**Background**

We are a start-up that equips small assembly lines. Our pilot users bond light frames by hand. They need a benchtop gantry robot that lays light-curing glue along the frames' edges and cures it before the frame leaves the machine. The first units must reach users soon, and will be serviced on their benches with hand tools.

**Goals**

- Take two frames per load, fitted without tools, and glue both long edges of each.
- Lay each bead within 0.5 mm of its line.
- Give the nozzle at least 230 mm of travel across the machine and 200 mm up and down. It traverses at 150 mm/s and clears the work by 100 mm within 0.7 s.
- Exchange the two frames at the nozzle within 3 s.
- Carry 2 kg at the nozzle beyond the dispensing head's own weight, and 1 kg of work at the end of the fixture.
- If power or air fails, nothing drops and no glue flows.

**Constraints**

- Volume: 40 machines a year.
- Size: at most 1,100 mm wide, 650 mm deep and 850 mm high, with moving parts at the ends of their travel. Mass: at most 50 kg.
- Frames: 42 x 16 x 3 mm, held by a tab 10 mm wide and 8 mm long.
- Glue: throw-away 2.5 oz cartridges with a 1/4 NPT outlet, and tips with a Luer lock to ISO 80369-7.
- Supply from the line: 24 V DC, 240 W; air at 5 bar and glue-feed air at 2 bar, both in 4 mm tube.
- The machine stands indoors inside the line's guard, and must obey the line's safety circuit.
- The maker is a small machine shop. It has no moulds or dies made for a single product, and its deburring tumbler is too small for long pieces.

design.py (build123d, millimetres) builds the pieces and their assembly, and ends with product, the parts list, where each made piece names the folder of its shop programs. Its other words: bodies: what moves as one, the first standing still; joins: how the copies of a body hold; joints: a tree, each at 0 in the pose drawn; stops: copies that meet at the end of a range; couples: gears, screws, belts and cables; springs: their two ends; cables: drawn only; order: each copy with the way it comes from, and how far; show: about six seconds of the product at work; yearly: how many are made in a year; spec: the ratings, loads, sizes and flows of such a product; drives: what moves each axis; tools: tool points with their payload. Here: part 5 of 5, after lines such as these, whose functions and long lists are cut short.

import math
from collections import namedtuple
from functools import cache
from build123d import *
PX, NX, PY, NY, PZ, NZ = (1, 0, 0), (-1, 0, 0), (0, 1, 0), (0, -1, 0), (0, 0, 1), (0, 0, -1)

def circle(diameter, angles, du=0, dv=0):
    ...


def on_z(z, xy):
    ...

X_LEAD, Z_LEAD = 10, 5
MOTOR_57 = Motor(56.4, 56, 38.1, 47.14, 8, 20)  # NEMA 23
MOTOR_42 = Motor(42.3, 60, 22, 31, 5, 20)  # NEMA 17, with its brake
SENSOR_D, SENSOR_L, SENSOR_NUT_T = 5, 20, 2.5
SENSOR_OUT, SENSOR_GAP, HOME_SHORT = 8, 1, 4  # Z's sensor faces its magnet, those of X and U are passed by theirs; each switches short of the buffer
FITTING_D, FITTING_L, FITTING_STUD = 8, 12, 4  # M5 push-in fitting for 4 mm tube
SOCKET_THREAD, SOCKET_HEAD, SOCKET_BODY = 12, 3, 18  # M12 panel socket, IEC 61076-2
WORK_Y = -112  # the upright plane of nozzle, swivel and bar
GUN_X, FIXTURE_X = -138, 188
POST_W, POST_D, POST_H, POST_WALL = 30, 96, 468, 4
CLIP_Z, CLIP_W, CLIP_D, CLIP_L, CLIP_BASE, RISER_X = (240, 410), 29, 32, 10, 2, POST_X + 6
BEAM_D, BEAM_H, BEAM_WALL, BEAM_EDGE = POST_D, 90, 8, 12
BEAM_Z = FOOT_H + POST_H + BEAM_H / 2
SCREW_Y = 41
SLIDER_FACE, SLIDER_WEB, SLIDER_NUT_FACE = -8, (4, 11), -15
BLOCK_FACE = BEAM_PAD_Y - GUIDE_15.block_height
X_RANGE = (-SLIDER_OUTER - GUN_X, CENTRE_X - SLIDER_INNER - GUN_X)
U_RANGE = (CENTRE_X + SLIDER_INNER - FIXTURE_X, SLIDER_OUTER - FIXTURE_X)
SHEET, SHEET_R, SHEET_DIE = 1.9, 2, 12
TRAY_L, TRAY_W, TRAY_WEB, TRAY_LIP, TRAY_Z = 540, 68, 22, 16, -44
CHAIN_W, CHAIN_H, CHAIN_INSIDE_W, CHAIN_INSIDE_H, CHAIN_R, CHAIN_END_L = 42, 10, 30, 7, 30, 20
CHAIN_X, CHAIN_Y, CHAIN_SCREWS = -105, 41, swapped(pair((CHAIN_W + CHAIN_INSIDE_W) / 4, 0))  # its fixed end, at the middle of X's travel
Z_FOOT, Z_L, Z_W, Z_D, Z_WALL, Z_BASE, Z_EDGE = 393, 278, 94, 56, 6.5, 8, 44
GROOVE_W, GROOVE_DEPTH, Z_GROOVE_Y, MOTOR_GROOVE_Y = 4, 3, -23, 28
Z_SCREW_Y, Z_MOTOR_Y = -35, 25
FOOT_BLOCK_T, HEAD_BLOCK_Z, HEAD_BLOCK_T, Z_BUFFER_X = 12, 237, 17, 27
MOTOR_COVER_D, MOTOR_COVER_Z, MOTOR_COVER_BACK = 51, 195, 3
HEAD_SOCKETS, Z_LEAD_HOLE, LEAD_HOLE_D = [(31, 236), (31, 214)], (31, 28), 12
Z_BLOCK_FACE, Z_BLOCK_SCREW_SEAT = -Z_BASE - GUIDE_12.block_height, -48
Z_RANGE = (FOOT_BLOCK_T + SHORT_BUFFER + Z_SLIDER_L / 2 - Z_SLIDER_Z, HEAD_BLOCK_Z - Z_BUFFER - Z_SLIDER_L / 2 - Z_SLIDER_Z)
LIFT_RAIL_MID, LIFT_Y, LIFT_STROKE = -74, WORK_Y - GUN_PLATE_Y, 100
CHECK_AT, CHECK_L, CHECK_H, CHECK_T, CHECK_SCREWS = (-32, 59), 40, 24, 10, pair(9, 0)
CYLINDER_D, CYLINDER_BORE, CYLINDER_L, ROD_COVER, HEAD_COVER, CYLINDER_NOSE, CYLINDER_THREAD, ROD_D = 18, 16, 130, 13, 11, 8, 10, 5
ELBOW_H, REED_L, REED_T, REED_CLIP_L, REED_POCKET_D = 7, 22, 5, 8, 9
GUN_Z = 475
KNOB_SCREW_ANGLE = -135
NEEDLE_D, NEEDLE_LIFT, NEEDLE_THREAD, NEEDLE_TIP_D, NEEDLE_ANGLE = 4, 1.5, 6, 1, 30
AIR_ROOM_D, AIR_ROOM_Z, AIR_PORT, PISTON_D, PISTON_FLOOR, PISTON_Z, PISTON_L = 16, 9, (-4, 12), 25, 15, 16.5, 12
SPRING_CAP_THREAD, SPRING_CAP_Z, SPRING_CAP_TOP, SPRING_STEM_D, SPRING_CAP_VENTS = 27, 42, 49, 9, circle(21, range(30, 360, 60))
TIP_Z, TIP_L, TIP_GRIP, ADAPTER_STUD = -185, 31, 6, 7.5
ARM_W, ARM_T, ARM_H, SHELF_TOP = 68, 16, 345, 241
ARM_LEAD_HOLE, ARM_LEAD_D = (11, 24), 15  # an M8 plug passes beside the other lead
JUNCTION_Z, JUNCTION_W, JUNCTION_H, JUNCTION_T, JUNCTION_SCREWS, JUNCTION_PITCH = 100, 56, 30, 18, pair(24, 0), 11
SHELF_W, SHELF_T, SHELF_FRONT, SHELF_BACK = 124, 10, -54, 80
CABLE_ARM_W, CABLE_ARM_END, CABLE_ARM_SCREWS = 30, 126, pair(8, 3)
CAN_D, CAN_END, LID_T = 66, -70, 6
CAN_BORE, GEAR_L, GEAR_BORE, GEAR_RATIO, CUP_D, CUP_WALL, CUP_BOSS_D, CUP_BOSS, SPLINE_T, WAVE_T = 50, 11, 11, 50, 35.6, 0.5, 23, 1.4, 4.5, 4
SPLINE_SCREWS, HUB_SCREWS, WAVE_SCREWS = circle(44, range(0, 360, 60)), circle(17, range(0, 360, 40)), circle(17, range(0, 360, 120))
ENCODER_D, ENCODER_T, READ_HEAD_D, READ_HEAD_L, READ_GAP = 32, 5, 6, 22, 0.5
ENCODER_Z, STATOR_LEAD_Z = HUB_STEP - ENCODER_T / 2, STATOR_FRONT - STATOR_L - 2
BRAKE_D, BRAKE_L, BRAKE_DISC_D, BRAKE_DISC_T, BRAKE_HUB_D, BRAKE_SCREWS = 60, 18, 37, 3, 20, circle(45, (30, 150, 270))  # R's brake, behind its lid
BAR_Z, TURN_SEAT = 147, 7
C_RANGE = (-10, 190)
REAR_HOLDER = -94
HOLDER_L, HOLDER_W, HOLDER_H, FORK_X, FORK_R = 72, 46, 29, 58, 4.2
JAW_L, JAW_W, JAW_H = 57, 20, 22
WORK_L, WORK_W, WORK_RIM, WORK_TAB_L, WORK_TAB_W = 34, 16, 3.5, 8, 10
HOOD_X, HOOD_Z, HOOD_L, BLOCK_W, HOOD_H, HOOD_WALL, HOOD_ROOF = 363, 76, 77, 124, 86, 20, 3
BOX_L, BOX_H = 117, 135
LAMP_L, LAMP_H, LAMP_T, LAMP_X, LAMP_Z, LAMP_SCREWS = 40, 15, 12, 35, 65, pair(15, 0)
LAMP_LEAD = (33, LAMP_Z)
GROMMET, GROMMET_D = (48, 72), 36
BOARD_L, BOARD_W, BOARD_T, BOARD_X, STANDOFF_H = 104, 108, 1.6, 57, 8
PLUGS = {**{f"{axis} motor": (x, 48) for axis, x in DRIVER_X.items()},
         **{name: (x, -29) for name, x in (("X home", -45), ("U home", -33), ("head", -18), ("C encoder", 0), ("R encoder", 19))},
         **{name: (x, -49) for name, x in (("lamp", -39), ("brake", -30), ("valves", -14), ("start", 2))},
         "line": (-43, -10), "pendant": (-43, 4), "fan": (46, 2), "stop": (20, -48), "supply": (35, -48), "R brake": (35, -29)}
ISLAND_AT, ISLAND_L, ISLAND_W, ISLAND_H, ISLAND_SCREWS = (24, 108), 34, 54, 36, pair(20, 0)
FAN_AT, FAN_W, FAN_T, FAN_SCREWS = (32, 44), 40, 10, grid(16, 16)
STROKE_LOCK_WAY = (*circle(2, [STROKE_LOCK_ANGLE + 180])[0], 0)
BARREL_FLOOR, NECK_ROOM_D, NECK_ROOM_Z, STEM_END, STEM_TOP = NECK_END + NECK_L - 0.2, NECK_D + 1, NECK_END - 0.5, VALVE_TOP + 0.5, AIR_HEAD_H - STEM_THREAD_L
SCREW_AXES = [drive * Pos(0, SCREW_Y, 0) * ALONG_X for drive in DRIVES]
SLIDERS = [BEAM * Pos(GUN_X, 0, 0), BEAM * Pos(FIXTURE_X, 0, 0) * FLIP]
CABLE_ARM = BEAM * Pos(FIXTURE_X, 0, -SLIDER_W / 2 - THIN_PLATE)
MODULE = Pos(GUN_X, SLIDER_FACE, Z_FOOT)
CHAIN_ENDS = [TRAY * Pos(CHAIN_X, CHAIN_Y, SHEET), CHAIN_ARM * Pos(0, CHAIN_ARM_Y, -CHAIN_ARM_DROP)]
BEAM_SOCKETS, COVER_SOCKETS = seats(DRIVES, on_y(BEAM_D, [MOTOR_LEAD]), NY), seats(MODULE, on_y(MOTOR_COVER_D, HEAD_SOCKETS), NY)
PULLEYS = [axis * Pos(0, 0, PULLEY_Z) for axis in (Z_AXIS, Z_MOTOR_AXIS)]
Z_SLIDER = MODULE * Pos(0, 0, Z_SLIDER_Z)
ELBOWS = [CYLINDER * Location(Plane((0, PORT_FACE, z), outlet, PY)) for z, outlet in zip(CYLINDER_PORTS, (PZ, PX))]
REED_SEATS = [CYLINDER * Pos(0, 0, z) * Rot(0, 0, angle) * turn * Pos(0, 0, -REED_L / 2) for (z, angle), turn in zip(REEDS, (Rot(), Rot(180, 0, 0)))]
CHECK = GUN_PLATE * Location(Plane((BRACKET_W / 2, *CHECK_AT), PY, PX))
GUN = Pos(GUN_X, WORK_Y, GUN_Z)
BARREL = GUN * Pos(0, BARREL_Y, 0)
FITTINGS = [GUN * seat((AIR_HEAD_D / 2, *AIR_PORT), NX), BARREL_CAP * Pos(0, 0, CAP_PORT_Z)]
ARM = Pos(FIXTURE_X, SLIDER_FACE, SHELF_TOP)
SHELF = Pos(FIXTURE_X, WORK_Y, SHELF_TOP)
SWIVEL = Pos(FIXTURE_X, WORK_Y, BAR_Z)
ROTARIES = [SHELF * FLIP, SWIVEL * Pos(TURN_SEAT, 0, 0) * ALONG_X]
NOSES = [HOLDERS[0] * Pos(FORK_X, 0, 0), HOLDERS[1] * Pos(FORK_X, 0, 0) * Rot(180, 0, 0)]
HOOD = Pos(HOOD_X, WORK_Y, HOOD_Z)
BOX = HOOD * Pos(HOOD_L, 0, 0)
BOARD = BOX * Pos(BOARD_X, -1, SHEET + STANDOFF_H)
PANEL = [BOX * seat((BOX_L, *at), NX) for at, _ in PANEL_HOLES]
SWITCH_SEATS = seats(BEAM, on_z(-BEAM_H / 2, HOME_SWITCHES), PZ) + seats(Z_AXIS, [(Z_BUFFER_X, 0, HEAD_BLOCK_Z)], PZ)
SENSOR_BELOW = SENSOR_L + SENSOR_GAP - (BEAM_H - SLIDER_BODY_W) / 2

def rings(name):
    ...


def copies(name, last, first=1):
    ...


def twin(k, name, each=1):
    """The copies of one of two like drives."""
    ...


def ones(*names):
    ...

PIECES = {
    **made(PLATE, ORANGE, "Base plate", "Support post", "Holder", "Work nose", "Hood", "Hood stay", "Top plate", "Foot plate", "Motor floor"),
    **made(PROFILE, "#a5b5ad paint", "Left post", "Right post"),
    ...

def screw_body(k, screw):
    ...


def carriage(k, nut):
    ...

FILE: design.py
def rotary_case(k):
    return [*(f"{name}-{k + 1}" for name in ("Rotary flange", "Rotary housing", "Rotary lid", "Spindle bearing outer ring", "Shaft bearing outer ring", "Circular spline", "Stator", "Encoder read head")),
            *twin(k, "Flange screw", 4), *twin(k, "Rotary housing screw", 4), *twin(k, "Circular spline screw", 6), *twin(k, "Rotor bearing outer ring", 2), *twin(k, "Lip seal", 2)]


def rotary_rotor(k):
    return [*twin(k, "Rotor shaft"), *twin(k, "Rotor"), *twin(k, "Wave generator"), *twin(k, "Wave generator screw", 3), *twin(k, "Rotor bearing inner ring", 2)]


def rotary_output(k):
    return [*(f"{name}-{k + 1}" for name in ("Spindle", "Spindle bearing inner ring", "Spindle locknut", "Spindle pin", "Flexspline", "Shaft bearing inner ring", "Encoder ring")), *twin(k, "Flexspline screw", len(HUB_SCREWS))]


BODIES = {
    "frame": ones("Base plate"),
    "X screw": screw_body(0, "X ball screw-1"),
    "U screw": screw_body(1, "U ball screw-1"),
    "X carriage": [*carriage(0, "X ball nut-1"), "Z buffer-1", "Short buffer-3", "Home switch-3", "Switch nut-3", *copies("Z rail", 2), *copies("Z rail screw", 16), *copies("Foot block screw", 2), *copies("Head block screw", 2),
                   *ones("Z body", "Foot block", "Head block", "Z floating bearing outer ring", "Z fixed bearing outer ring", "Z retainer", "Motor plate", "Z motor", "Belt", "Z cover", "Z strip", "Motor cover",
                         "Motor grommet", "Top plate", "Foot plate", "Motor floor", "Signal socket", "Chain arm"), "Drive socket-3", *copies("Socket nut", 2),
                   "Chain end-2", *copies("Chain end screw", 4, 3), *copies("Chain arm screw", 2), *copies("Clinch nut", 6, 5),
                   *copies("Z retainer screw", 4), *copies("Z motor screw", 4), *copies("Z cover screw", 4), *copies("Top plate screw", 8), *copies("Foot plate screw", 4), *copies("Motor floor screw", 4)],
    "Z screw": ones("Z ball screw", "Z floating bearing inner ring", "Z fixed bearing inner ring", "Z locknut", "Pulley", "Pulley set screw"),
    "Z rotor": ["Z motor shaft-1", "Pulley-2", "Pulley set screw-2"],
    "Z carriage": ["Home magnet-3", *ones("Z slider", "Z ball nut", "Gun plate", "Cylinder bracket", "Lift rail", "Lift stop screw", "Lift cylinder", "Cylinder nut", "Check valve"),
                   *copies("Check valve screw", 2), *copies("Air elbow", 2), *copies("Lift switch", 2), *copies("Z guide block", 2), *copies("Z slider screw", 8), *copies("Z nut screw", 4),
                   *copies("Dowel", 6, 5), *copies("Gun plate screw", 4), *copies("Bracket screw", 4), *copies("Lift rail screw", 8)],
    "gun": [*ones("Cradle", "Lift guide block", "Lift rod", "Rod nut", "Barrel clamp", "Clamp knob", "Knob set screw", "Draw screw", "Air head", "Valve block", "Passage plug", "Gland sleeve", "Valve spring",
                  "Spring cap", "Valve seat", "Seat seal", "Dispensing tip", "Nozzle nut", "Glue barrel", "Barrel seal", "Barrel cap", "Cap seal",
                  "Rod spool", "Rod yoke", "Stroke lock screw", "Seat insert", "Insert seal", "Luer adapter", "Cartridge", "Cartridge follower", "Feed pipe"), *copies("Yoke screw", 2),
            *copies("Cradle screw", 4), *copies("Clamp fixing screw", 2), *copies("Air head screw", 3), *copies("Valve block screw", 2), *copies("Needle seal", 2), *copies("Air fitting", 2)],
    "needle": ones("Needle", "Piston", "Piston seal"),
    "U carriage": [*carriage(1, "U ball nut-1"), *ones("Cable arm", "Drop arm", "Shelf", "Socket block"), *copies("Socket block screw", 2), *copies("Cable arm screw", 2), *copies("Shelf screw", 3), *rotary_case(0)],
    "C rotor": rotary_rotor(0),
    "swivel": [*rotary_output(0), *ones("Swivel shaft", "Swivel bracket", "Stop pin", "R brake"), *copies("Brake screw", 3), *copies("Swivel set screw", 2), *rotary_case(1)],
    "R rotor": rotary_rotor(1),
    "fixture": [*rotary_output(1), *ones("Turn shaft", "Brake hub", "Brake hub screw"), *copies("Holder", 2), *copies("Holder set screw", 4), *copies("Work nose", 2), *copies("Nose screw", 4), *copies("Spring plunger", 4)],
    "right work": ["Work frame-1"],
    "left work": ["Work frame-2"],
}


def joined(how, host, *guests):
    return [[guest, host, how] for guest in guests]


def rotary_joins(k):
    n = k + 1
    return [*joined("glue", f"Rotary housing-{n}", f"Stator-{n}"), *joined("glue", f"Rotor shaft-{n}", f"Rotor-{n}"), *joined("glue", f"Spindle-{n}", f"Encoder ring-{n}"),
            *joined("press", f"Rotor shaft-{n}", f"Rotor bearing inner ring-{2 * n - 1}"), *joined("press", f"Spindle-{n}", f"Spindle pin-{n}"), *joined("press", f"Rotary housing-{n}", f"Lip seal-{2 * n}"),
            *joined("press", f"Rotary lid-{n}", f"Shaft bearing outer ring-{n}", f"Rotor bearing outer ring-{2 * n}"), *joined("press", f"Rotary flange-{n}", f"Spindle bearing outer ring-{n}", f"Lip seal-{2 * n - 1}")]


# One ring of each floating bearing slides on its seat, and is kept by the bearing's own balls
JOINS = [
    *joined("glue", "Beam cover-1", "Beam strip-1", "Dust lip-1"), *joined("glue", "Z cover-1", "Z strip-1"),
    *joined("press", "Beam slider-1", *copies("Dowel", 2)), *joined("press", "Beam slider-2", *copies("Dowel", 4, 3)), *joined("press", "Z slider-1", *copies("Dowel", 6, 5)),
    *joined("glue", "Beam slider-1", "Home magnet-1"), *joined("glue", "Beam slider-2", "Home magnet-2"), *joined("glue", "Z slider-1", "Home magnet-3"),
    *joined("press", "X ball screw-1", "Floating bearing inner ring-1"), *joined("press", "U ball screw-1", "Floating bearing inner ring-2"), *joined("press", "Z ball screw-1", "Z floating bearing inner ring-1"),
    *rotary_joins(0), *rotary_joins(1), *joined("press", "Swivel bracket-1", "Stop pin-1"), *joined("clamp", "Barrel clamp-1", "Glue barrel-1"), *joined("clamp", "Lift cylinder-1", *copies("Lift switch", 2)),
    *joined("press", "Chain arm-1", *copies("Clinch nut", 6, 5)), *joined("press", "Luer adapter-1", "Dispensing tip-1"),  # the lock's thread draws the tip tight on its cone
    *joined("press", "Box drawer-1", *copies("Clinch nut", 4), *copies("Standoff", 4)), *joined("snap", "Box shell-1", "Box grommet-1", "Lamp grommet-1"), *joined("snap", "Motor floor-1", "Motor grommet-1"),
]


def joint(name, kind, on, moves, place, axis, span=None, **more):
    return {"name": name, "type": kind, "on": on, "moves": moves, "at": list(place.position), "axis": list(axis), **({"range": list(span)} if span else {}), **more}


# Each range is the axis's own. Together they overlap, and the controller keeps them apart: U has its whole range only with the bar along the beam,
# C swings with U at its inner end, the holders lie flat over the support post and in the hood, and the gun is up while the work passes
JOINTS = [
    joint("X", "slide", "frame", "X carriage", SLIDERS[0] * Pos(0, BLOCK_FACE, 0), PX, X_RANGE),
    joint("X screw", "hinge", "frame", "X screw", SCREW_AXES[0], PX),
    joint("Z", "slide", "X carriage", "Z carriage", Z_SLIDER * Pos(0, Z_BLOCK_FACE, 0), PZ, Z_RANGE),
    joint("Z screw", "hinge", "X carriage", "Z screw", PULLEYS[0], PZ),
    joint("Z rotor", "hinge", "X carriage", "Z rotor", PULLEYS[1], PZ),
    joint("lift", "slide", "Z carriage", "gun", GUN, PZ, (-LIFT_STROKE, 0)),
    joint("needle", "slide", "gun", "needle", GUN, PZ, (0, NEEDLE_LIFT)),
    joint("U", "slide", "frame", "U carriage", SLIDERS[1] * Pos(0, BLOCK_FACE, 0), PX, U_RANGE),
    joint("U screw", "hinge", "frame", "U screw", SCREW_AXES[1], PX),
    joint("C", "hinge", "U carriage", "swivel", SHELF, PZ, C_RANGE, after={"U": U_RANGE[0]}),
    joint("C rotor", "hinge", "U carriage", "C rotor", SHELF, PZ),
    joint("R", "hinge", "swivel", "fixture", SWIVEL, PX),
    joint("R rotor", "hinge", "swivel", "R rotor", SWIVEL, PX),
    joint("right work", "slide", "fixture", "right work", NOSES[0] * Pos(JAW_L, 0, 0), PX, (0, WORK_TAB_L + 2), comes_out=True, holds_by=["Spring plunger-1", "Work frame-1"]),
    joint("left work", "slide", "fixture", "left work", NOSES[1] * Pos(JAW_L, 0, 0), NX, (0, WORK_TAB_L + 2), comes_out=True, holds_by=["Spring plunger-3", "Work frame-2"]),
]
STOPS = [{"joint": name, "at": at, "between": between} for name, at, *between in (
    ("X", X_RANGE[0], "Beam slider-1", "Long buffer-1"), ("X", X_RANGE[1], "Beam slider-1", "Short buffer-1"),
    ("U", U_RANGE[0], "Beam slider-2", "Short buffer-2"), ("U", U_RANGE[1], "Beam slider-2", "Long buffer-3"),
    ("Z", Z_RANGE[0], "Z slider-1", "Short buffer-3"), ("Z", Z_RANGE[1], "Z slider-1", "Z buffer-1"), *(("C", end, "Stop pin-1", "Shelf-1") for end in C_RANGE),
    ("lift", -LIFT_STROKE, "Lift rod-1", "Lift cylinder-1"), ("lift", 0, "Lift rod-1", "Lift cylinder-1"),
    ("needle", 0, "Needle-1", "Seat insert-1"), ("needle", NEEDLE_LIFT, "Piston-1", "Spring cap-1"))]
COUPLES = [
    *({"follows": f"{axis} screw", "drive": axis, "ratio": -360 / lead, "between": [f"{axis} ball screw-1", f"{axis} ball nut-1"], "unit": True} for axis, lead in (("X", X_LEAD), ("U", X_LEAD), ("Z", Z_LEAD))),
    {"follows": "Z rotor", "drive": "Z screw", "between": ["Pulley-2", "Pulley-1"], "belt": "Belt-1"},
    *({"follows": f"{axis} rotor", "drive": axis, "ratio": -GEAR_RATIO, "between": [f"Wave generator-{n}", f"Flexspline-{n}"], "unit": True} for n, axis in enumerate("CR", 1)),
]
# At 900 rpm on 24 V a beam motor pulls 0.85 N m, of which the rated force takes 0.53, and the Z motor 0.3, of which it takes 0.19.
# R's rated torque and speed ask 0.12 N m at 3000 rpm of its motor, which is 2 A and 21 V; the gear bears 4.8 N m on average.
DRIVE_LIST = [
    *({"joint": axis, "by": [f"Beam motor-{n}", f"Beam motor shaft-{n}"], "rated": 300, "peak": 600, "speed": 150} for n, axis in enumerate("XU", 1)),
    {"joint": "Z", "by": ["Z motor-1", "Z motor shaft-1"], "rated": 200, "peak": 400, "speed": 75, "brake": True},
    {"joint": "lift", "by": ["Lift cylinder-1", "Lift rod-1"], "rated": 75, "peak": 90, "speed": 200},  # 181 mm2 at 5 bar, less its seals
    {"joint": "needle", "by": ["Air head-1", "Piston-1"], "rated": 200, "peak": 235, "speed": 75},  # 478 mm2 at 5 bar, against 87 N of spring
    *({"joint": axis, "by": [f"Stator-{n}", f"Rotor-{n}"], "rated": 4, "peak": 4.5, "speed": speed, **more} for n, (axis, speed, more) in enumerate((("C", 180, {}), ("R", 360, {"brake": True})), 1)),
]


# ---------------------------------------------------------------- order of assembly
def put(names, way=None, travel=0):
    return {"put": [names] if isinstance(names, str) else names, **({"from": list(way), "travel": travel} if way else {})}


def guided(names, *moves):
    return {**put(names), "path": [list(Vector(way) * travel) for way, travel in moves]}


def group(name, *steps):
    return {"group": name, "steps": list(steps)}


def both_rings(name, n=1):
    return [f"{ring_name}-{n}" for ring_name in rings(name)]


def beam_drive_steps(k):
    axis, n, (outward, inward) = "XU"[k], k + 1, ((NX, PX), (PX, NX))[k]
    return [
        group(f"{axis} housing", put(f"Screw housing-{n}"), put(both_rings("Fixed bearing", n), inward, 20), put(f"X retainer-{n}", inward, 10), put(twin(k, "X retainer screw", 4), inward, 12),
              put(twin(k, "Long buffer", 2), inward, 10)),
        group(f"{axis} drive", put([f"{axis} ball screw-1", f"{axis} ball nut-1"]), put(f"Beam slider-{n}", inward, 250), put(twin(k, "Ball nut screw", 6), outward, 25), put(twin(k, "Dowel", 2), NY, 10),
              put(f"Home magnet-{n}", NZ, 6), put(both_rings("Floating bearing", n), inward, 8),
              put(f"@{axis} housing", outward, 60), put(f"X locknut-{n}", outward, 50), put(f"Coupling-{n}", outward, 40), put([f"Beam motor-{n}", f"Beam motor shaft-{n}"], outward, 25),
              put(twin(k, "Beam motor screw", 4), outward, 60), put(twin(k, "Coupling set screw", 2), NY, 25)),
        guided(f"@{axis} drive", (outward, 7), (NY, 110)), put(twin(k, "Housing screw", 4), PY, 20), put(twin(k, "Slider screw", 4), NY, 65),
        put(f"Home switch-{n}", NZ, 12), put(f"Switch nut-{n}", NZ, 16), put(f"Drive socket-{n}", PY, 20), put(f"End cap-{n}", outward, 30), put(twin(k, "End cap screw", 4), outward, 15),
    ]


def rotary_steps(k):
    axis, n, (front, back), shaft = "CR"[k], k + 1, ((NZ, PZ), (PX, NX))[k], ("Swivel shaft-1", "Turn shaft-1")[k]
    return [
        group(f"{axis} spindle", put(f"Spindle-{n}"), put(f"Encoder ring-{n}", back, 12), put(f"Flexspline-{n}", back, 10), put(twin(k, "Flexspline screw", len(HUB_SCREWS)), back, 22)),
        group(f"{axis} output", put(f"Rotary flange-{n}"), put(f"Lip seal-{2 * n - 1}", front, 20), put(both_rings("Spindle bearing", n), front, 15), put(f"@{axis} spindle", back, 65), put(f"Spindle locknut-{n}", front, 45)),
        group(f"{axis} rotor", put(f"Rotor shaft-{n}"), put(f"Rotor-{n}", back, 20), put(both_rings("Rotor bearing", 2 * n - 1), front, 18)),
        group(f"{axis} lid", put(f"Rotary lid-{n}"), put(both_rings("Shaft bearing", n), front, 15), put(both_rings("Rotor bearing", 2 * n), front, 8)),
        group(f"{axis} drive", put(f"Rotary housing-{n}"), put(f"Lip seal-{2 * n}", front, 26), put(f"Stator-{n}", back, 26), put(f"@{axis} rotor", back, 45),
              put(f"Wave generator-{n}", front, 25), put(twin(k, "Wave generator screw", 3), back, 40), put(f"Circular spline-{n}", front, 25), put(twin(k, "Circular spline screw", 6), front, 32),
              put(f"@{axis} output", front, 28), put(twin(k, "Rotary housing screw", 4), front, 22), put(f"Encoder read head-{n}", PY, 20),
              put(shaft, back, 90), put(f"Spindle pin-{n}", (PX, PY)[k], 20), put(f"@{axis} lid", back, 70),
              *([put("Brake hub-1", back, 50), put("Brake hub screw-1", PY, 15), put("R brake-1", back, 50), put(copies("Brake screw", 3), back, 30)] if k else [])),
    ]


def holder_steps(k):
    n, outward = k + 1, (PX, NX)[k]
    return [put(f"Holder-{n}", outward, 25), put(twin(k, "Holder set screw", 2), PY, 20), put(f"Work nose-{n}", outward, 16), put(twin(k, "Nose screw", 2), PY, 26),
            put(f"Spring plunger-{2 * n - 1}", NZ, 12), put(f"Spring plunger-{2 * n}", (PY, NY)[k], 8), put(f"Work frame-{n}", outward, 10)]


ORDER = [
    put("Base plate-1"), put(copies("Foot", 4), NZ, 10), put("Support post-1", PZ, 10), put(copies("Support screw", 2), NZ, 30),
    put("Left post-1", NX, 10), put(copies("Post screw", 3), NX, 45), put("Right post-1", PX, 10), put(copies("Post screw", 6, 4), PX, 45),
    put(copies("Slot nut", 2), PZ, 395), put(copies("Slot nut", 4, 3), PZ, 375), put("Hood stay-1", PX, 10), put(copies("Stay screw", 4), PX, 25), put(copies("Cable clip", 2), PY, 10), put(copies("Clip screw", 2), PY, 40),
    put("Beam-1", PZ, 10), guided(copies("Beam screw", 4), (PZ, 36), (NY, 100)),
    put(copies("Beam rail", 2), NY, 90), put(copies("Beam rail screw", 18), NY, 90),
    guided(twin(0, "Beam guide block", 2), (NX, 175), (NY, 90)), guided(twin(1, "Beam guide block", 2), (PX, 125), (NY, 90)),
    put(copies("Guide plate", 2), NY, 70), put(copies("Guide plate screw", 16), NY, 70),
    group("stop block", put("Stop block-1"), put("Short buffer-1", NX, 8), put("Short buffer-2", PX, 8)),

    put("@stop block", NY, 70), put(copies("Stop block screw", 2), NZ, 20), put("Centre block-1", NY, 90), put(copies("Centre block screw", 2), PY, 24),
    *beam_drive_steps(0), *beam_drive_steps(1),
    group("beam cover", put("Beam cover-1"), put("Beam strip-1", NY, 5), put("Dust lip-1", PY, 5)), put("@beam cover", NY, 20), put(copies("Beam cover screw", 4), NY, 12),
    put(copies("Cable tray", 2), PY, 10), put(copies("Tray screw", 4), PY, 12), put("Chain end-1", PZ, 20), put(copies("Chain end screw", 2), NZ, 12),
    put("Cable arm-1", NZ, 10), put(copies("Cable arm screw", 2), NZ, 12),

    group("foot block", put("Foot block-1"), put("Short buffer-3", PZ, 8)),
    group("head block", put("Head block-1"), put(both_rings("Z fixed bearing"), PZ, 18), put("Z retainer-1", PZ, 8), put(copies("Z retainer screw", 4), PZ, 12), put(["Z buffer-1", "Home switch-3"], NZ, 15), put("Switch nut-3", NZ, 22)),
    group("Z screw", put(ones("Z ball screw", "Z ball nut")), put("Z slider-1", NZ, 125), put(copies("Z nut screw", 4), PZ, 25), put(copies("Dowel", 6, 5), NY, 10), put("Home magnet-3", PZ, 6),
          put(both_rings("Z floating bearing"), NZ, 8), put("@foot block", NZ, 12),
          put("@head block", PZ, 65), put("Z locknut-1", PZ, 28), put("Pulley-1", PZ, 18), put("Pulley set screw-1", NY, 10)),
    group("Z motor", put("Motor plate-1"), put(ones("Z motor", "Z motor shaft"), NZ, 25), put(copies("Z motor screw", 4), PZ, 12), put("Pulley-2", PZ, 18), put("Pulley set screw-2", NY, 10)),
    group("Z cover", put("Z cover-1"), put("Z strip-1", NY, 5)),
    group("motor cover", put("Motor cover-1"), put(["Drive socket-3", "Signal socket-1"], PY, 20), put(copies("Socket nut", 2), NY, 50)),
    group("Z module", put("Z body-1"), put(copies("Z rail", 2), NY, 45), put(copies("Z rail screw", 16), NY, 45), put(copies("Z guide block", 2), PZ, 210), put("@Z screw", NY, 60),
          put(copies("Z slider screw", 8), NY, 42), put(copies("Foot block screw", 2), PY, 20), put("@Z motor", PY, 10), put(copies("Head block screw", 2), PY, 30), {**put("Belt-1"), "in_place": "wound"},  # laid over the flanges with the motor slid in
          put("@Z cover", NY, 10), put(copies("Z cover screw", 4), NY, 12), put("Foot plate-1", NZ, 10), put(copies("Foot plate screw", 4), NZ, 12), put("@motor cover", PY, 55),
          put("Top plate-1", PZ, 10), put(copies("Top plate screw", 8), PZ, 12), put("Motor floor-1", NZ, 10), put(copies("Motor floor screw", 4), NZ, 12), {**put("Motor grommet-1"), "in_place": "opened"}),
    put("@Z module", NY, 115), put(twin(0, "Pad screw", 4), PY, 35),
    group("chain arm", put("Chain arm-1"), put(copies("Clinch nut", 6, 5), NZ, 5), put("Chain end-2", PZ, 10), put(copies("Chain end screw", 4, 3), NZ, 12)),
    put("@chain arm", PY, 70), put(copies("Chain arm screw", 2), PZ, 12),

    group("cylinder", put(ones("Lift cylinder", "Lift rod")), put("Lift switch-1", NZ, 62), put("Lift switch-2", PZ, 35), put(copies("Air elbow", 2), PY, 8)),
    group("gun plate", put("Gun plate-1"), put("Cylinder bracket-1", NY, 10), put(copies("Bracket screw", 4), PY, 18), put("Lift rail-1", NY, 10), put(copies("Lift rail screw", 8), NY, 20),
          put("Check valve-1", PX, 10), put(copies("Check valve screw", 2), PX, 20), put("@cylinder", PZ, 42), put("Cylinder nut-1", NZ, 20), put("Rod nut-1", NZ, 15)),
    put("@gun plate", NY, 12), put(copies("Gun plate screw", 4), NY, 20),
    group("valve block", put("Valve block-1"), put("Passage plug-1", PY, 24), put("Needle seal-1", PZ, 10), put("Seat seal-1", NZ, 20), put("Valve seat-1", NZ, 20), put("Gland sleeve-1", PZ, 8)),
    group("air head", put("Air head-1"), put("Needle seal-2", NZ, 10), put("Air fitting-1", PX, 8)),
    group("needle", put("Needle-1"), put("Piston-1", PZ, 10), {**put("Piston seal-1"), "in_place": "opened"}),
    group("seat insert", put("Seat insert-1"), {**put("Insert seal-1"), "in_place": "opened"}, put("Luer adapter-1", NZ, 10)),
    group("yoke", put("Rod yoke-1"), put("Rod spool-1", PY, 15)),
    group("gun", put("Cradle-1"), put("Lift guide block-1", PY, 10), put(copies("Cradle screw", 4), NY, 15), put("@air head", PZ, 15), put(copies("Air head screw", 3), PZ, 15),
          put("Barrel clamp-1", NZ, 30), put(copies("Clamp fixing screw", 2), PZ, 30), put("Clamp knob-1", NY, 25), put("Draw screw-1", PX, 92), put("Knob set screw-1", (0, *circle(2, [KNOB_SCREW_ANGLE])[0]), 10),
          put("@valve block", NZ, 50), put(copies("Valve block screw", 2), NZ, 65), put("@seat insert", NZ, 20), put("Nozzle nut-1", NZ, 35), put("Dispensing tip-1", NZ, 12),
          put("@needle", PZ, 185), put("Valve spring-1", PZ, 30), put("Spring cap-1", PZ, 28), put("Stroke lock screw-1", tuple(-Vector(STROKE_LOCK_WAY)), 12), put("@yoke", PZ, 10), put(copies("Yoke screw", 2), PZ, 12)),
    put("@gun", NZ, 170), put("Lift stop screw-1", NY, 12), put("Glue barrel-1", PZ, 110),
    group("cartridge", put(ones("Cartridge", "Cartridge follower")), put("Feed pipe-1", NZ, 12), {**put("Barrel seal-1"), "in_place": "opened"}),
    group("barrel cap", put("Barrel cap-1"), {**put("Cap seal-1"), "in_place": "opened"}, put("Air fitting-2", PZ, 15)),
    put("@cartridge", PZ, 200), put("@barrel cap", PZ, 18),

    *rotary_steps(0), *rotary_steps(1),
    group("swivel", put("Swivel bracket-1"), put("Stop pin-1", PZ, 15), put("@R drive", NX, 65), put(twin(1, "Flange screw", 4), PX, 25)),
    group("arm", put("Drop arm-1"), put("Shelf-1", NZ, 10), put(copies("Shelf screw", 3), NZ, 30), put("@C drive", PZ, 55), put(twin(0, "Flange screw", 4), NZ, 25),
          put("@swivel", NZ, 28), put(copies("Swivel set screw", 2), PX, 15), put("Socket block-1", PY, 10), put(copies("Socket block screw", 2), PY, 28), *holder_steps(0), *holder_steps(1)),
    put("@arm", NY, 20), put(twin(1, "Pad screw", 4), PY, 35),

    group("drawer", put("Box drawer-1"), put(copies("Clinch nut", 4), NY, 5), put(copies("Standoff", 4), NZ, 10), put("Controller board-1", PZ, 10), guided(copies("Board screw", 4), (PZ, 30), (NX, 125)),
          guided("Fan-1", (NX, 2), (PZ, 10), (NX, 120)), put(copies("Fan screw", 4), PX, 10), put("Valve island-1", NX, 10), put(copies("Island screw", 2), PX, 10),
          put(["Stop button-1", "Start button-1", "Supply socket-1", "Signal socket-2", "Pendant socket-1", *copies("Air union", 2)], PX, 45),
          put(["Stop button nut-1", "Start button nut-1", *copies("Panel nut", 5)], NX, 42)),
    group("side block", put("Hood-1"), put("Curing lamp-1", NX, 60), put(copies("Lamp screw", 2), PY, 30), put("Box shell-1", PX, 10), put(copies("Box screw", 4), PX, 12),
          {**put(["Box grommet-1", "Lamp grommet-1"]), "in_place": "opened"}, put("@drawer", PX, 120), put(copies("Drawer screw", 4), PY, 10)),
    put("@side block", PX, 45), put(copies("Hood screw", 2), PY, 25),
]


# ---------------------------------------------------------------- cables and tubes
BEND = 3.4  # radius of a bend, in diameters
CABLE, TUBE = "black rubber", "clear"
PAIR = ((-1.6, "#c81e1e rubber"), (1.6, CABLE))


def lead(d, finish, *legs):
    """Each leg is a body and the corners (x, y, z), or (x, y, z, radius), of a run that moves with it; between two legs the cable hangs free."""
    through = []
    for body, *corners in legs:
        points, radii = [Vector(corner[:3]) for corner in corners], [(*corner, BEND * d)[3] for corner in corners]
        ways = [(b - a).normalized() for a, b in zip(points, points[1:])]
        marks = [(points[0], ways[0])]
        for corner, radius, before, after in zip(points[1:], radii[1:], ways, ways[1:]):
            half = math.radians(before.get_angle(after)) / 2
            crown = corner + (after - before) * radius * math.tan(half / 2) / (2 * math.cos(half))
            marks += [(corner - before * radius * math.tan(half), before), (crown, (before + after).normalized()), (corner + after * radius * math.tan(half), after)]
        marks.append((points[-1], ways[-1]))
        through += [[body, list(point), list(way)] for k, (point, way) in enumerate(marks) if not k or (point - marks[k - 1][0]).length > 0.5]
    return {"d": d, "finish": finish, "through": through}


def beside(spine, offset):
    """The corners of a run that keeps its place in the bundle along spine."""
    points = [Vector(corner) for corner in spine]
    ways = [(b - a).normalized() for a, b in zip(points, points[1:])]
    run = [points[0] + Vector(offset)]
    for corner, before, after in zip(points[1:], ways, [*ways[1:], ways[-1]]):
        run.append(run[-1] + before * ((corner - run[-1]).dot(before + after) / before.dot(before + after)))
    return [tuple(point) for point in run]


def spot(place, *point):
    return tuple((place * Pos(*point)).position)


def plug(name, rise=0, aside=0):
    return spot(BOARD, PLUGS[name][0] + aside, PLUGS[name][1], BOARD_T + 6 + rise)


# The bundle leaves the box through the grommet, drops in a bow that lets the drawer out, and rises in two clips behind the right post, four leads by four
LANE_PITCH = 6
LANES = {name: (LANE_PITCH * (k % 4 - 1.5), LANE_PITCH * (k // 4 - 1.5)) for k, name in enumerate((
    "X motor", "X home", "Z motor", "R motor", "head", "needle", "feed", "C motor", None, "lift down", "lift up", "C encoder", "U motor", "U home", None, "R encoder")) if name}
GROMMET_X, GROMMET_Y, GROMMET_Z = spot(BOX, GROMMET[0], BLOCK_W / 2, GROMMET[1])
RISER_Y, RISER_FOOT, TRAY_LEVEL = POST_D + 16, 60, BEAM_Z + TRAY_Z + SHEET + CHAIN_H / 2
SPINE = [(GROMMET_X, GROMMET_Y, GROMMET_Z), (GROMMET_X, GROMMET_Y + 22, GROMMET_Z), (GROMMET_X, RISER_Y - 55, RISER_FOOT), (GROMMET_X, RISER_Y, RISER_FOOT), (RISER_X, RISER_Y, RISER_FOOT), (RISER_X, RISER_Y, TRAY_LEVEL)]
ISLAND_FACE, ISLAND_Y, ISLAND_Z = spot(BOX, BOX_L - SHEET - ISLAND_L, *ISLAND_AT)
LOOP_TIP, CHAIN_TRACK = GUN_X - 100, 5  # the energy chain rolls in the tray, with six leads side by side
ARM_LOOP, TUBE_LOOP, HALL_LOOP, SWIVEL_LOOP_Z = 40, 32, 45, SHELF_TOP - SHELF_T - 10


def in_lane(name, before):
    return GROMMET_X + LANES[name][0], GROMMET_Y - before, GROMMET_Z + LANES[name][1]


def riser(name, top, *start):
    """From its start in the box up to the height top."""
    *run, (x, y, _) = beside(SPINE, (LANES[name][0], 0, LANES[name][1]))[1:]
    return ["frame", *start, *run, (x, y, top)]


def from_plug(name, top):
    (x, y, _), (lane_x, _, lane_z) = plug(name), in_lane(name, 0)
    if name.endswith("motor"):
        return riser(name, top, plug(name), plug(name, 13), (x, y - 34, lane_z - 24), (lane_x, y - 22, lane_z + 10), in_lane(name, 10))
    return riser(name, top, plug(name), (x, y, lane_z), in_lane(name, 40))


def from_island(name, port):
    (x, _, _), y, z = in_lane(name, 0), ISLAND_Y - 17 + LANE_PITCH * port, ISLAND_Z - 6
    return (ISLAND_FACE, y, z), (x, y, z), in_lane(name, 20)


def over_tray(name):
    return TRAY_LEVEL + LANES[name][1] + 1.5 * LANE_PITCH


def along_tray(start, y, end):
    return [*start, (TRAY_L / 2 + 30, y, start[-1][2]), (TRAY_L / 2 - 10, y, TRAY_LEVEL), (end, y, TRAY_LEVEL)]


def into(socket):
    return spot(socket, 0, 0, 32), spot(socket, 0, 0, SOCKET_HEAD)


def home_lead(k, y):
    """Down through the tray's floor, and under the beam to the switch."""
    x, front, end = spot(SWITCH_SEATS[k], 0, 0, SENSOR_BELOW)
    return lead(3, CABLE, [*along_tray(from_plug(f"{'XU'[k]} home", TRAY_LEVEL), y, x), (x, y, end - 11), (x, front, end - 11), (x, front, end)])


def to_head(start, track, *ahead):
    """Through the energy chain and up to the tongue, and on from there; ahead counts in the Z module."""
    (entry, y, upper), (x, _, z) = spot(CHAIN_ENDS[1], -CHAIN_END_L / 2, CHAIN_TRACK * (track - 2.5), CHAIN_H / 2), spot(MODULE, *ahead[0])
    return [[*along_tray(start, y, LOOP_TIP)[:-1], (LOOP_TIP, y, TRAY_LEVEL, CHAIN_R), (LOOP_TIP, y, TRAY_LEVEL + CHAIN_R)],
            ["X carriage", (entry, y, upper), (x, y, upper), (x, y, z), *(spot(MODULE, *point) for point in ahead)]]


def chain_band(side):
    start, end = (spot(place, -CHAIN_END_L / 2, side, CHAIN_H / 2) for place in CHAIN_ENDS)
    return lead((CHAIN_W - CHAIN_INSIDE_W) / 2, "black plastic", ["frame", start, (LOOP_TIP, start[1], TRAY_LEVEL, CHAIN_R), (LOOP_TIP, start[1], TRAY_LEVEL + CHAIN_R)], ["X carriage", (end[0] - 5, *end[1:]), end])


def head_tube(name, start, track, level, body, *end):
    """Along the Z module's side to the middle of its fitting's travel, and from there in a loop."""
    x, z = Z_W / 2 + 4 + 5 * (track % 2), MOTOR_COVER_Z + 2.5 + 5 * (track // 2 - 1)
    side = [(x, Z_GROOVE_Y, z), *([(x, Z_GROOVE_Y, level)] if level else []), (x + TUBE_LOOP, Z_GROOVE_Y, level or z), (x + TUBE_LOOP, Z_GROOVE_Y - 15, level or z)]
    return lead(4, TUBE, *to_head(riser(name, over_tray(name), *start), track, *side), [body, *end])


def onto(place, height, x=0, y=0):
    return spot(place, x, y, height + TUBE_LOOP), spot(place, x, y, height)


def reed_lead(k):
    """In a loop to the Z module's side, under the motor floor, and up through its grommet to the socket."""
    (x, y), z, side, radius = Z_LEAD_HOLE, MOTOR_COVER_Z - 13 - 3 * k, Z_W / 2 + 4, (CYLINDER_D + REED_T) / 2
    rise, (socket_x, socket_z) = y + 1.5 - 3 * k, HEAD_SOCKETS[1]
    run = [(side + TUBE_LOOP, Z_GROOVE_Y - 15, z), (side + TUBE_LOOP, Z_GROOVE_Y, z), (side, Z_GROOVE_Y, z), (side, rise, z), (x, rise, z), (x, rise, MOTOR_COVER_Z + 6),
           (socket_x, MOTOR_COVER_D - SOCKET_BODY - 1, socket_z - 2)]
    bend = spot(REED_SEATS[k], radius, 0, REED_L + 10)
    return lead(2.5, CABLE, ["Z carriage", spot(REED_SEATS[k], radius, 0, REED_L), bend, (bend[0] + 40, *bend[1:])], ["X carriage", *(spot(MODULE, *point) for point in run)])


def at_junction(track, height):
    return spot(ARM, JUNCTION_PITCH * (track - 1.5), 11, JUNCTION_Z + height)


def to_arm(track, name):
    """The loop from the post to the cable arm, forward under the beam and down the drop arm's back to the socket block."""
    x, y, z = spot(CABLE_ARM, 4.2 * (track - 1.5), CABLE_ARM_END + ARM_LOOP, -2.5)
    start, end = from_plug(name, z), at_junction(track, JUNCTION_H / 2)
    return lead(ROTARY_LEADS[name[2:]][0], CABLE, [*start, (start[-1][0], y, z)], ["U carriage", (x, y, z), (x, end[1], z), at_junction(track, 60), end])


ROTARY_LEADS = {"motor": (4, CAN_BORE / 2 - 2.5, STATOR_LEAD_Z), "encoder": (3, ENCODER_D / 2 + READ_GAP + READ_HEAD_L, ENCODER_Z)}


def swivel_lead(track, part):
    d, radius, height = ROTARY_LEADS[part]
    x, y, z = spot(ARM, ARM_LEAD_HOLE[0] + 4.2 * (track - 2.5), 14, ARM_LEAD_HOLE[1])
    return lead(d, CABLE, ["U carriage", at_junction(track, -JUNCTION_H / 2), at_junction(track, -JUNCTION_H), (x, y, z), (x, SLIDER_FACE - ARM_T - 8, z),
                           spot(ROTARIES[0], 0, 50, height), spot(ROTARIES[0], 0, radius, height)])


def turn_lead(track, part, coil):
    """Under the shelf, inside the stop pin's circle, it is wound against the swivel's travel, which unwinds it."""
    d, radius, height = ROTARY_LEADS[part]
    start, (x, y, z) = at_junction(track, -JUNCTION_H / 2), spot(ROTARIES[1], 0, 52, height)
    wound = on_z(SWIVEL_LOOP_Z, [(FIXTURE_X + coil * u, WORK_Y + coil * v) for u, v in ((1, 0), (1, -1), (-1, -1), (-1, 1.6))] + [(x, y)])
    return lead(d, CABLE, ["U carriage", start, (*start[:2], SWIVEL_LOOP_Z), (FIXTURE_X + coil + 6, WORK_Y + 55, SWIVEL_LOOP_Z)], ["swivel", *wound, (x, y, z), spot(ROTARIES[1], 0, radius, height)])


def hall_lead(body, drive):
    """The Hall sensors' cores leave the stator with its phases, and join the encoder's cable at the read head."""
    (_, *start), (_, *end) = ROTARY_LEADS["motor"], ROTARY_LEADS["encoder"]
    return lead(1.5, CABLE, [body, *(spot(drive, 0, *point) for point in (start, (HALL_LOOP, STATOR_LEAD_Z), (HALL_LOOP, ENCODER_Z), end))])


def panel_cable(d, name, k):
    x, y, z = spot(PANEL[k], 0, 0, -SOCKET_BODY)
    return lead(d, CABLE, ["frame", (x, y, z), (x - 10, y, z), (*plug(name)[:2], z), plug(name)])


def branch(name, motor):
    """Cores of a motor's cable that end in a plug of their own."""
    return lead(3, CABLE, ["frame", plug(name, 0, -4), plug(name, 16, -4), plug(motor, 16, -4), plug(motor, 0, -4)])


def panel_wires(d, name, k, depth):
    x, y, z = spot(PANEL[k], 0, 0, -depth)
    return [lead(d, colour, ["frame", (x, y + side, z), (x - 14, y + side, z), plug(name, 12, side), plug(name, 0, side)]) for side, colour in PAIR]


def to_island(union, port):
    (x, y, z), end = spot(union, 0, 0, -16), (ISLAND_Y + port, ISLAND_Z + 2)
    return lead(4, TUBE, ["frame", (x, y, z), (ISLAND_FACE - 22, y, z), (ISLAND_FACE - 22, *end), (ISLAND_FACE, *end)])


def to_elbow(k, x, *ahead):
    """From the check valve's top to a port of the cylinder."""
    start = spot(CHECK, x, CHECK_H / 2, CHECK_T / 2 + 2)
    return lead(4, TUBE, ["Z carriage", start, (*start[:2], spot(ELBOWS[k], *ahead[0])[2]), *(spot(ELBOWS[k], *point) for point in ahead)])


(MOTOR_SOCKET_X, MOTOR_SOCKET_Z), (HEAD_SOCKET_X, HEAD_SOCKET_Z) = HEAD_SOCKETS
SOCKET_FRONT, SOCKET_BACK, BESIDE_MOTOR, OVER_HEAD_BLOCK = MOTOR_COVER_D - SOCKET_BODY, MOTOR_COVER_D + SOCKET_HEAD, 37.3, 271
FAN_LEAD = spot(BOX, BOX_L - SHEET - FAN_T / 2, FAN_AT[0] - FAN_W / 2, FAN_AT[1] - 10)

# The machine has no guard of its own, and works inside the line's
# Supply: the line gives 24 V, 10 A on two pairs of the supply socket, plug J1. Its safety relay, with its door switch and emergency stops, cuts the drives' pair.
#   LOGIC  24 V, 1 A, always on: switches and sensors, the fan (0.05 A, plug J18), the pendant and the converters
#   +5V    0.15 A: encoders and Hall sensors; +3V3, 0.1 A: the controller U3
#   VMOT   24 V, 10 A, behind the line's relay and the stop button on J2: all five drivers, the brakes, the valves and the lamp.
#          Without it the Z and R brakes set, the needle shuts, the barrel and both lift lines vent, and the check valve keeps the lift where it is.
# X, U motors 5 A at the peak, Z motor 2.8 A: stepper drivers U4 to U6, plugs J3 to J5, four cores of 0.5 mm2; a third of that at rest.
# C, R motors 3 A: bridges U7, U8, plugs J6, J7, three cores of 0.34 mm2 through the socket block's 3-pole socket for C and its 5-pole one for R. A fault of any driver stops the cycle.
# R brake 0.33 A: output Q8, plug J20, two more cores in the R motor's cable.
# Z brake 0.15 A: output Q1, plug J8, two more cores in the Z motor's cable. Lamp 0.4 A: Q2, plug J9.
# Lift up, lift down, needle and feed valves 0.04 A: Q3 to Q6, plug J10, which also reads the pressure switch.
# X, U home switches: plugs J11, J12. Z home switch and both lift switches: J13. C, R encoders (the absolute angle, as a pulse width) and Hall sensors: J14, J15, one cable each through the block's 6-pole sockets.
# Start button: J16. Line socket, J17: start from outside the guard, "ready" (Q7), and the stop button's second contact. Teach pendant or PC, RS-485: J19.
# The line socket's poles 1 to 4 are those of J17 (ground, LOGIC, ready, start); 5 and 6 are that contact, free of potential, for the line's safety relay; 7 and 8 are spare.
# The start button has the only 2-way JST PH plug and the fan the only 3-way one, so neither changes places with the other, the brakes or the lamp (XH).
# Homing: the lift up to its switch, Z up, R flat, U to the left, which draws the work out of the hood, and then X.
# Air at 5 bar comes to one union, the glue's feed air at 2 bar to the other; filter, regulators and relief valve stand beside the machine
CABLES = [
    lead(5, CABLE, [*along_tray(from_plug("X motor", TRAY_LEVEL), BEAM_D + 7, -TRAY_L / 2 - 50), *into(BEAM_SOCKETS[0])]),
    lead(5, CABLE, [*from_plug("U motor", BEAM_Z - 60), *into(BEAM_SOCKETS[1])]),
    *(lead(4, CABLE, ["frame", spot(socket, 0, 0, -SOCKET_BODY), spot(socket, 0, 0, SCREW_Y + MOTOR_57.size / 2 - BEAM_D)]) for socket in BEAM_SOCKETS),
    home_lead(0, BEAM_D + 12), home_lead(1, BEAM_D + 16),
    lead(5, CABLE, *to_head(from_plug("Z motor", TRAY_LEVEL), 1, (MOTOR_SOCKET_X, SOCKET_BACK, MOTOR_SOCKET_Z))),
    lead(4, CABLE, *to_head(from_plug("head", over_tray("head")), 0, (HEAD_SOCKET_X, SOCKET_BACK, HEAD_SOCKET_Z))),
    lead(3, CABLE, ["X carriage", *(spot(MODULE, x, y, MOTOR_SOCKET_Z) for x, y in ((MOTOR_SOCKET_X, SOCKET_FRONT), (MOTOR_SOCKET_X, SOCKET_FRONT - 6), (MOTOR_42.size / 2, SOCKET_FRONT - 13)))]),
    lead(3, CABLE, ["X carriage", *(spot(MODULE, *point) for point in (
        (HEAD_SOCKET_X + 3, SOCKET_FRONT, HEAD_SOCKET_Z), (BESIDE_MOTOR, 20, HEAD_SOCKET_Z), (BESIDE_MOTOR, 20, OVER_HEAD_BLOCK), (Z_BUFFER_X, 4, OVER_HEAD_BLOCK),
        (Z_BUFFER_X, Z_SCREW_Y, OVER_HEAD_BLOCK), (Z_BUFFER_X, Z_SCREW_Y, HEAD_BLOCK_Z - SENSOR_OUT + SENSOR_L)))]),
    reed_lead(0), reed_lead(1), *(chain_band(y) for _, y in CHAIN_SCREWS),
    *(to_arm(track, name) for track, name in enumerate(("R encoder", "R motor", "C encoder", "C motor"))),
    turn_lead(0, "encoder", 16), turn_lead(1, "motor", 21), swivel_lead(2, "encoder"), swivel_lead(3, "motor"), hall_lead("U carriage", ROTARIES[0]), hall_lead("swivel", ROTARIES[1]),
    lead(1.5, CABLE, ["swivel", *(spot(ROTARIES[1], 0, *point) for point in (
        (BRAKE_D / 2, CAN_END - BRAKE_L / 2), (HALL_LOOP, CAN_END - BRAKE_L / 2), (HALL_LOOP, STATOR_LEAD_Z), ROTARY_LEADS["motor"][1:]))]),
    *panel_wires(2.5, "stop", 0, 40), *panel_wires(1.5, "start", 1, 22), *panel_wires(3, "supply", 2, SOCKET_BODY), panel_cable(3, "line", 3), panel_cable(3, "pendant", 4),
    lead(2.5, CABLE, ["frame", spot(PANEL[0], 0, 0, -40), spot(PANEL[0], 0, 0, -62), spot(PANEL[3], 0, 3, -50), spot(PANEL[3], 0, 3, -SOCKET_BODY)]),
    *(lead(1.2, colour, ["frame", plug("fan", 0, side), (*plug("fan", 0, side)[:2], FAN_LEAD[2] - side), (*FAN_LEAD[:2], FAN_LEAD[2] - side)]) for side, colour in PAIR),
    branch("brake", "Z motor"), branch("R brake", "R motor"),
    lead(3, CABLE, ["frame", plug("lamp"), plug("lamp", 24), spot(BOX, 14, *LAMP_LEAD), spot(HOOD, LAMP_X + LAMP_L / 2, *LAMP_LEAD)]),
    lead(4, CABLE, ["frame", plug("valves"), plug("valves", 100), (ISLAND_FACE - 20, ISLAND_Y, ISLAND_Z + 10), (ISLAND_FACE, ISLAND_Y, ISLAND_Z + 10)]),
    to_island(PANEL[5], -12), to_island(PANEL[6], 12),
    head_tube("needle", from_island("needle", 0), 2, GUN_Z - Z_FOOT - 15, "gun", *onto(FITTINGS[0], FITTING_L)),
    head_tube("lift up", from_island("lift up", 2), 5, None, "Z carriage", *onto(CHECK, CHECK_T, -15, 6)),
    head_tube("lift down", from_island("lift down", 1), 4, None, "Z carriage", *onto(CHECK, CHECK_T, 0, 6)),
    head_tube("feed", from_island("feed", 3), 3, Z_L - 20, "gun", *onto(FITTINGS[1], FITTING_L)),
    to_elbow(0, -14, (FITTING_L + 16, 0, ELBOW_H), (FITTING_L, 0, ELBOW_H)), to_elbow(1, 1, (FITTING_L, 0, ELBOW_H)),
]

# R stands the left frame on edge, and the nozzle lays a bead along each of its two long edges.
# With the holders flat again, C swings the frame to the right, where each bead faces the lamp in turn.
WORK_END = FIXTURE_X + TURN_SEAT + REAR_HOLDER - FORK_X - JAW_L
BEAD_FROM, BEAD_TO = WORK_END - WORK_L + 5 - GUN_X, WORK_END - 5 - GUN_X
BEAD_Z = BAR_Z + WORK_W / 2 + 1 + LIFT_STROKE - GUN_Z - TIP_Z
CURE_U = HOOD_X + LAMP_X - WORK_L / 2 - 2 * FIXTURE_X + WORK_END
SHOW = [{"move": move, "seconds": seconds} for move, seconds in (
    ({"X": BEAD_FROM, "Z": 20, "R": 90}, 0.8), ({"lift": -LIFT_STROKE, "Z": BEAD_Z}, 0.9), ({"needle": NEEDLE_LIFT}, 0.05), ({"X": BEAD_TO}, 0.4), ({"needle": 0, "Z": BEAD_Z + 7}, 0.15),
    ({"R": 270}, 0.6), ({"Z": BEAD_Z}, 0.15), ({"needle": NEEDLE_LIFT}, 0.05), ({"X": BEAD_FROM}, 0.4), ({"needle": 0}, 0.05), ({"lift": 0, "Z": 0, "R": 360}, 0.6),
    ({"X": 0, "U": U_RANGE[0] + HOME_SHORT}, 0.8), ({"C": 180}, 1.2), ({"U": CURE_U}, 0.5), ({"U": CURE_U - 24}, 0.25), ({"R": 540}, 0.6), ({"U": CURE_U}, 0.25))]

product = {
    "name": "Gantry glue dispenser",
    "yearly": 40,
    "pieces": PIECES,
    "bodies": BODIES,
    "joins": JOINS,
    "joints": JOINTS,
    "stops": STOPS,
    "couples": COUPLES,
    "springs": [{"copy": "Valve spring-1", "from": ["needle", [GUN_X, WORK_Y, GUN_Z + PISTON_Z + PISTON_L]], "to": ["gun", [GUN_X, WORK_Y, GUN_Z + SPRING_CAP_Z]]}],
    "drives": DRIVE_LIST,
    "tools": [{"on": "Dispensing tip-1", "at": [GUN_X, WORK_Y, GUN_Z + TIP_Z], "payload_kg": 2}, {"on": "Work nose-2", "at": [WORK_END, WORK_Y, BAR_Z], "payload_kg": 1}],
    "cables": CABLES,
    "order": ORDER,
    "show": SHOW,
    "spec": {"grams": 38000, "volts": 24, "watts": 240,
             "flows": [{"of": "glue", "bar": 2, "in": spot(BARREL, 0, 0, BARREL_FLOOR + 40), "out": spot(GUN, 0, 0, TIP_Z + 2), "open": {"needle": NEEDLE_LIFT}, "shut": {"needle": 0}, "bore": 0.5}]},
}
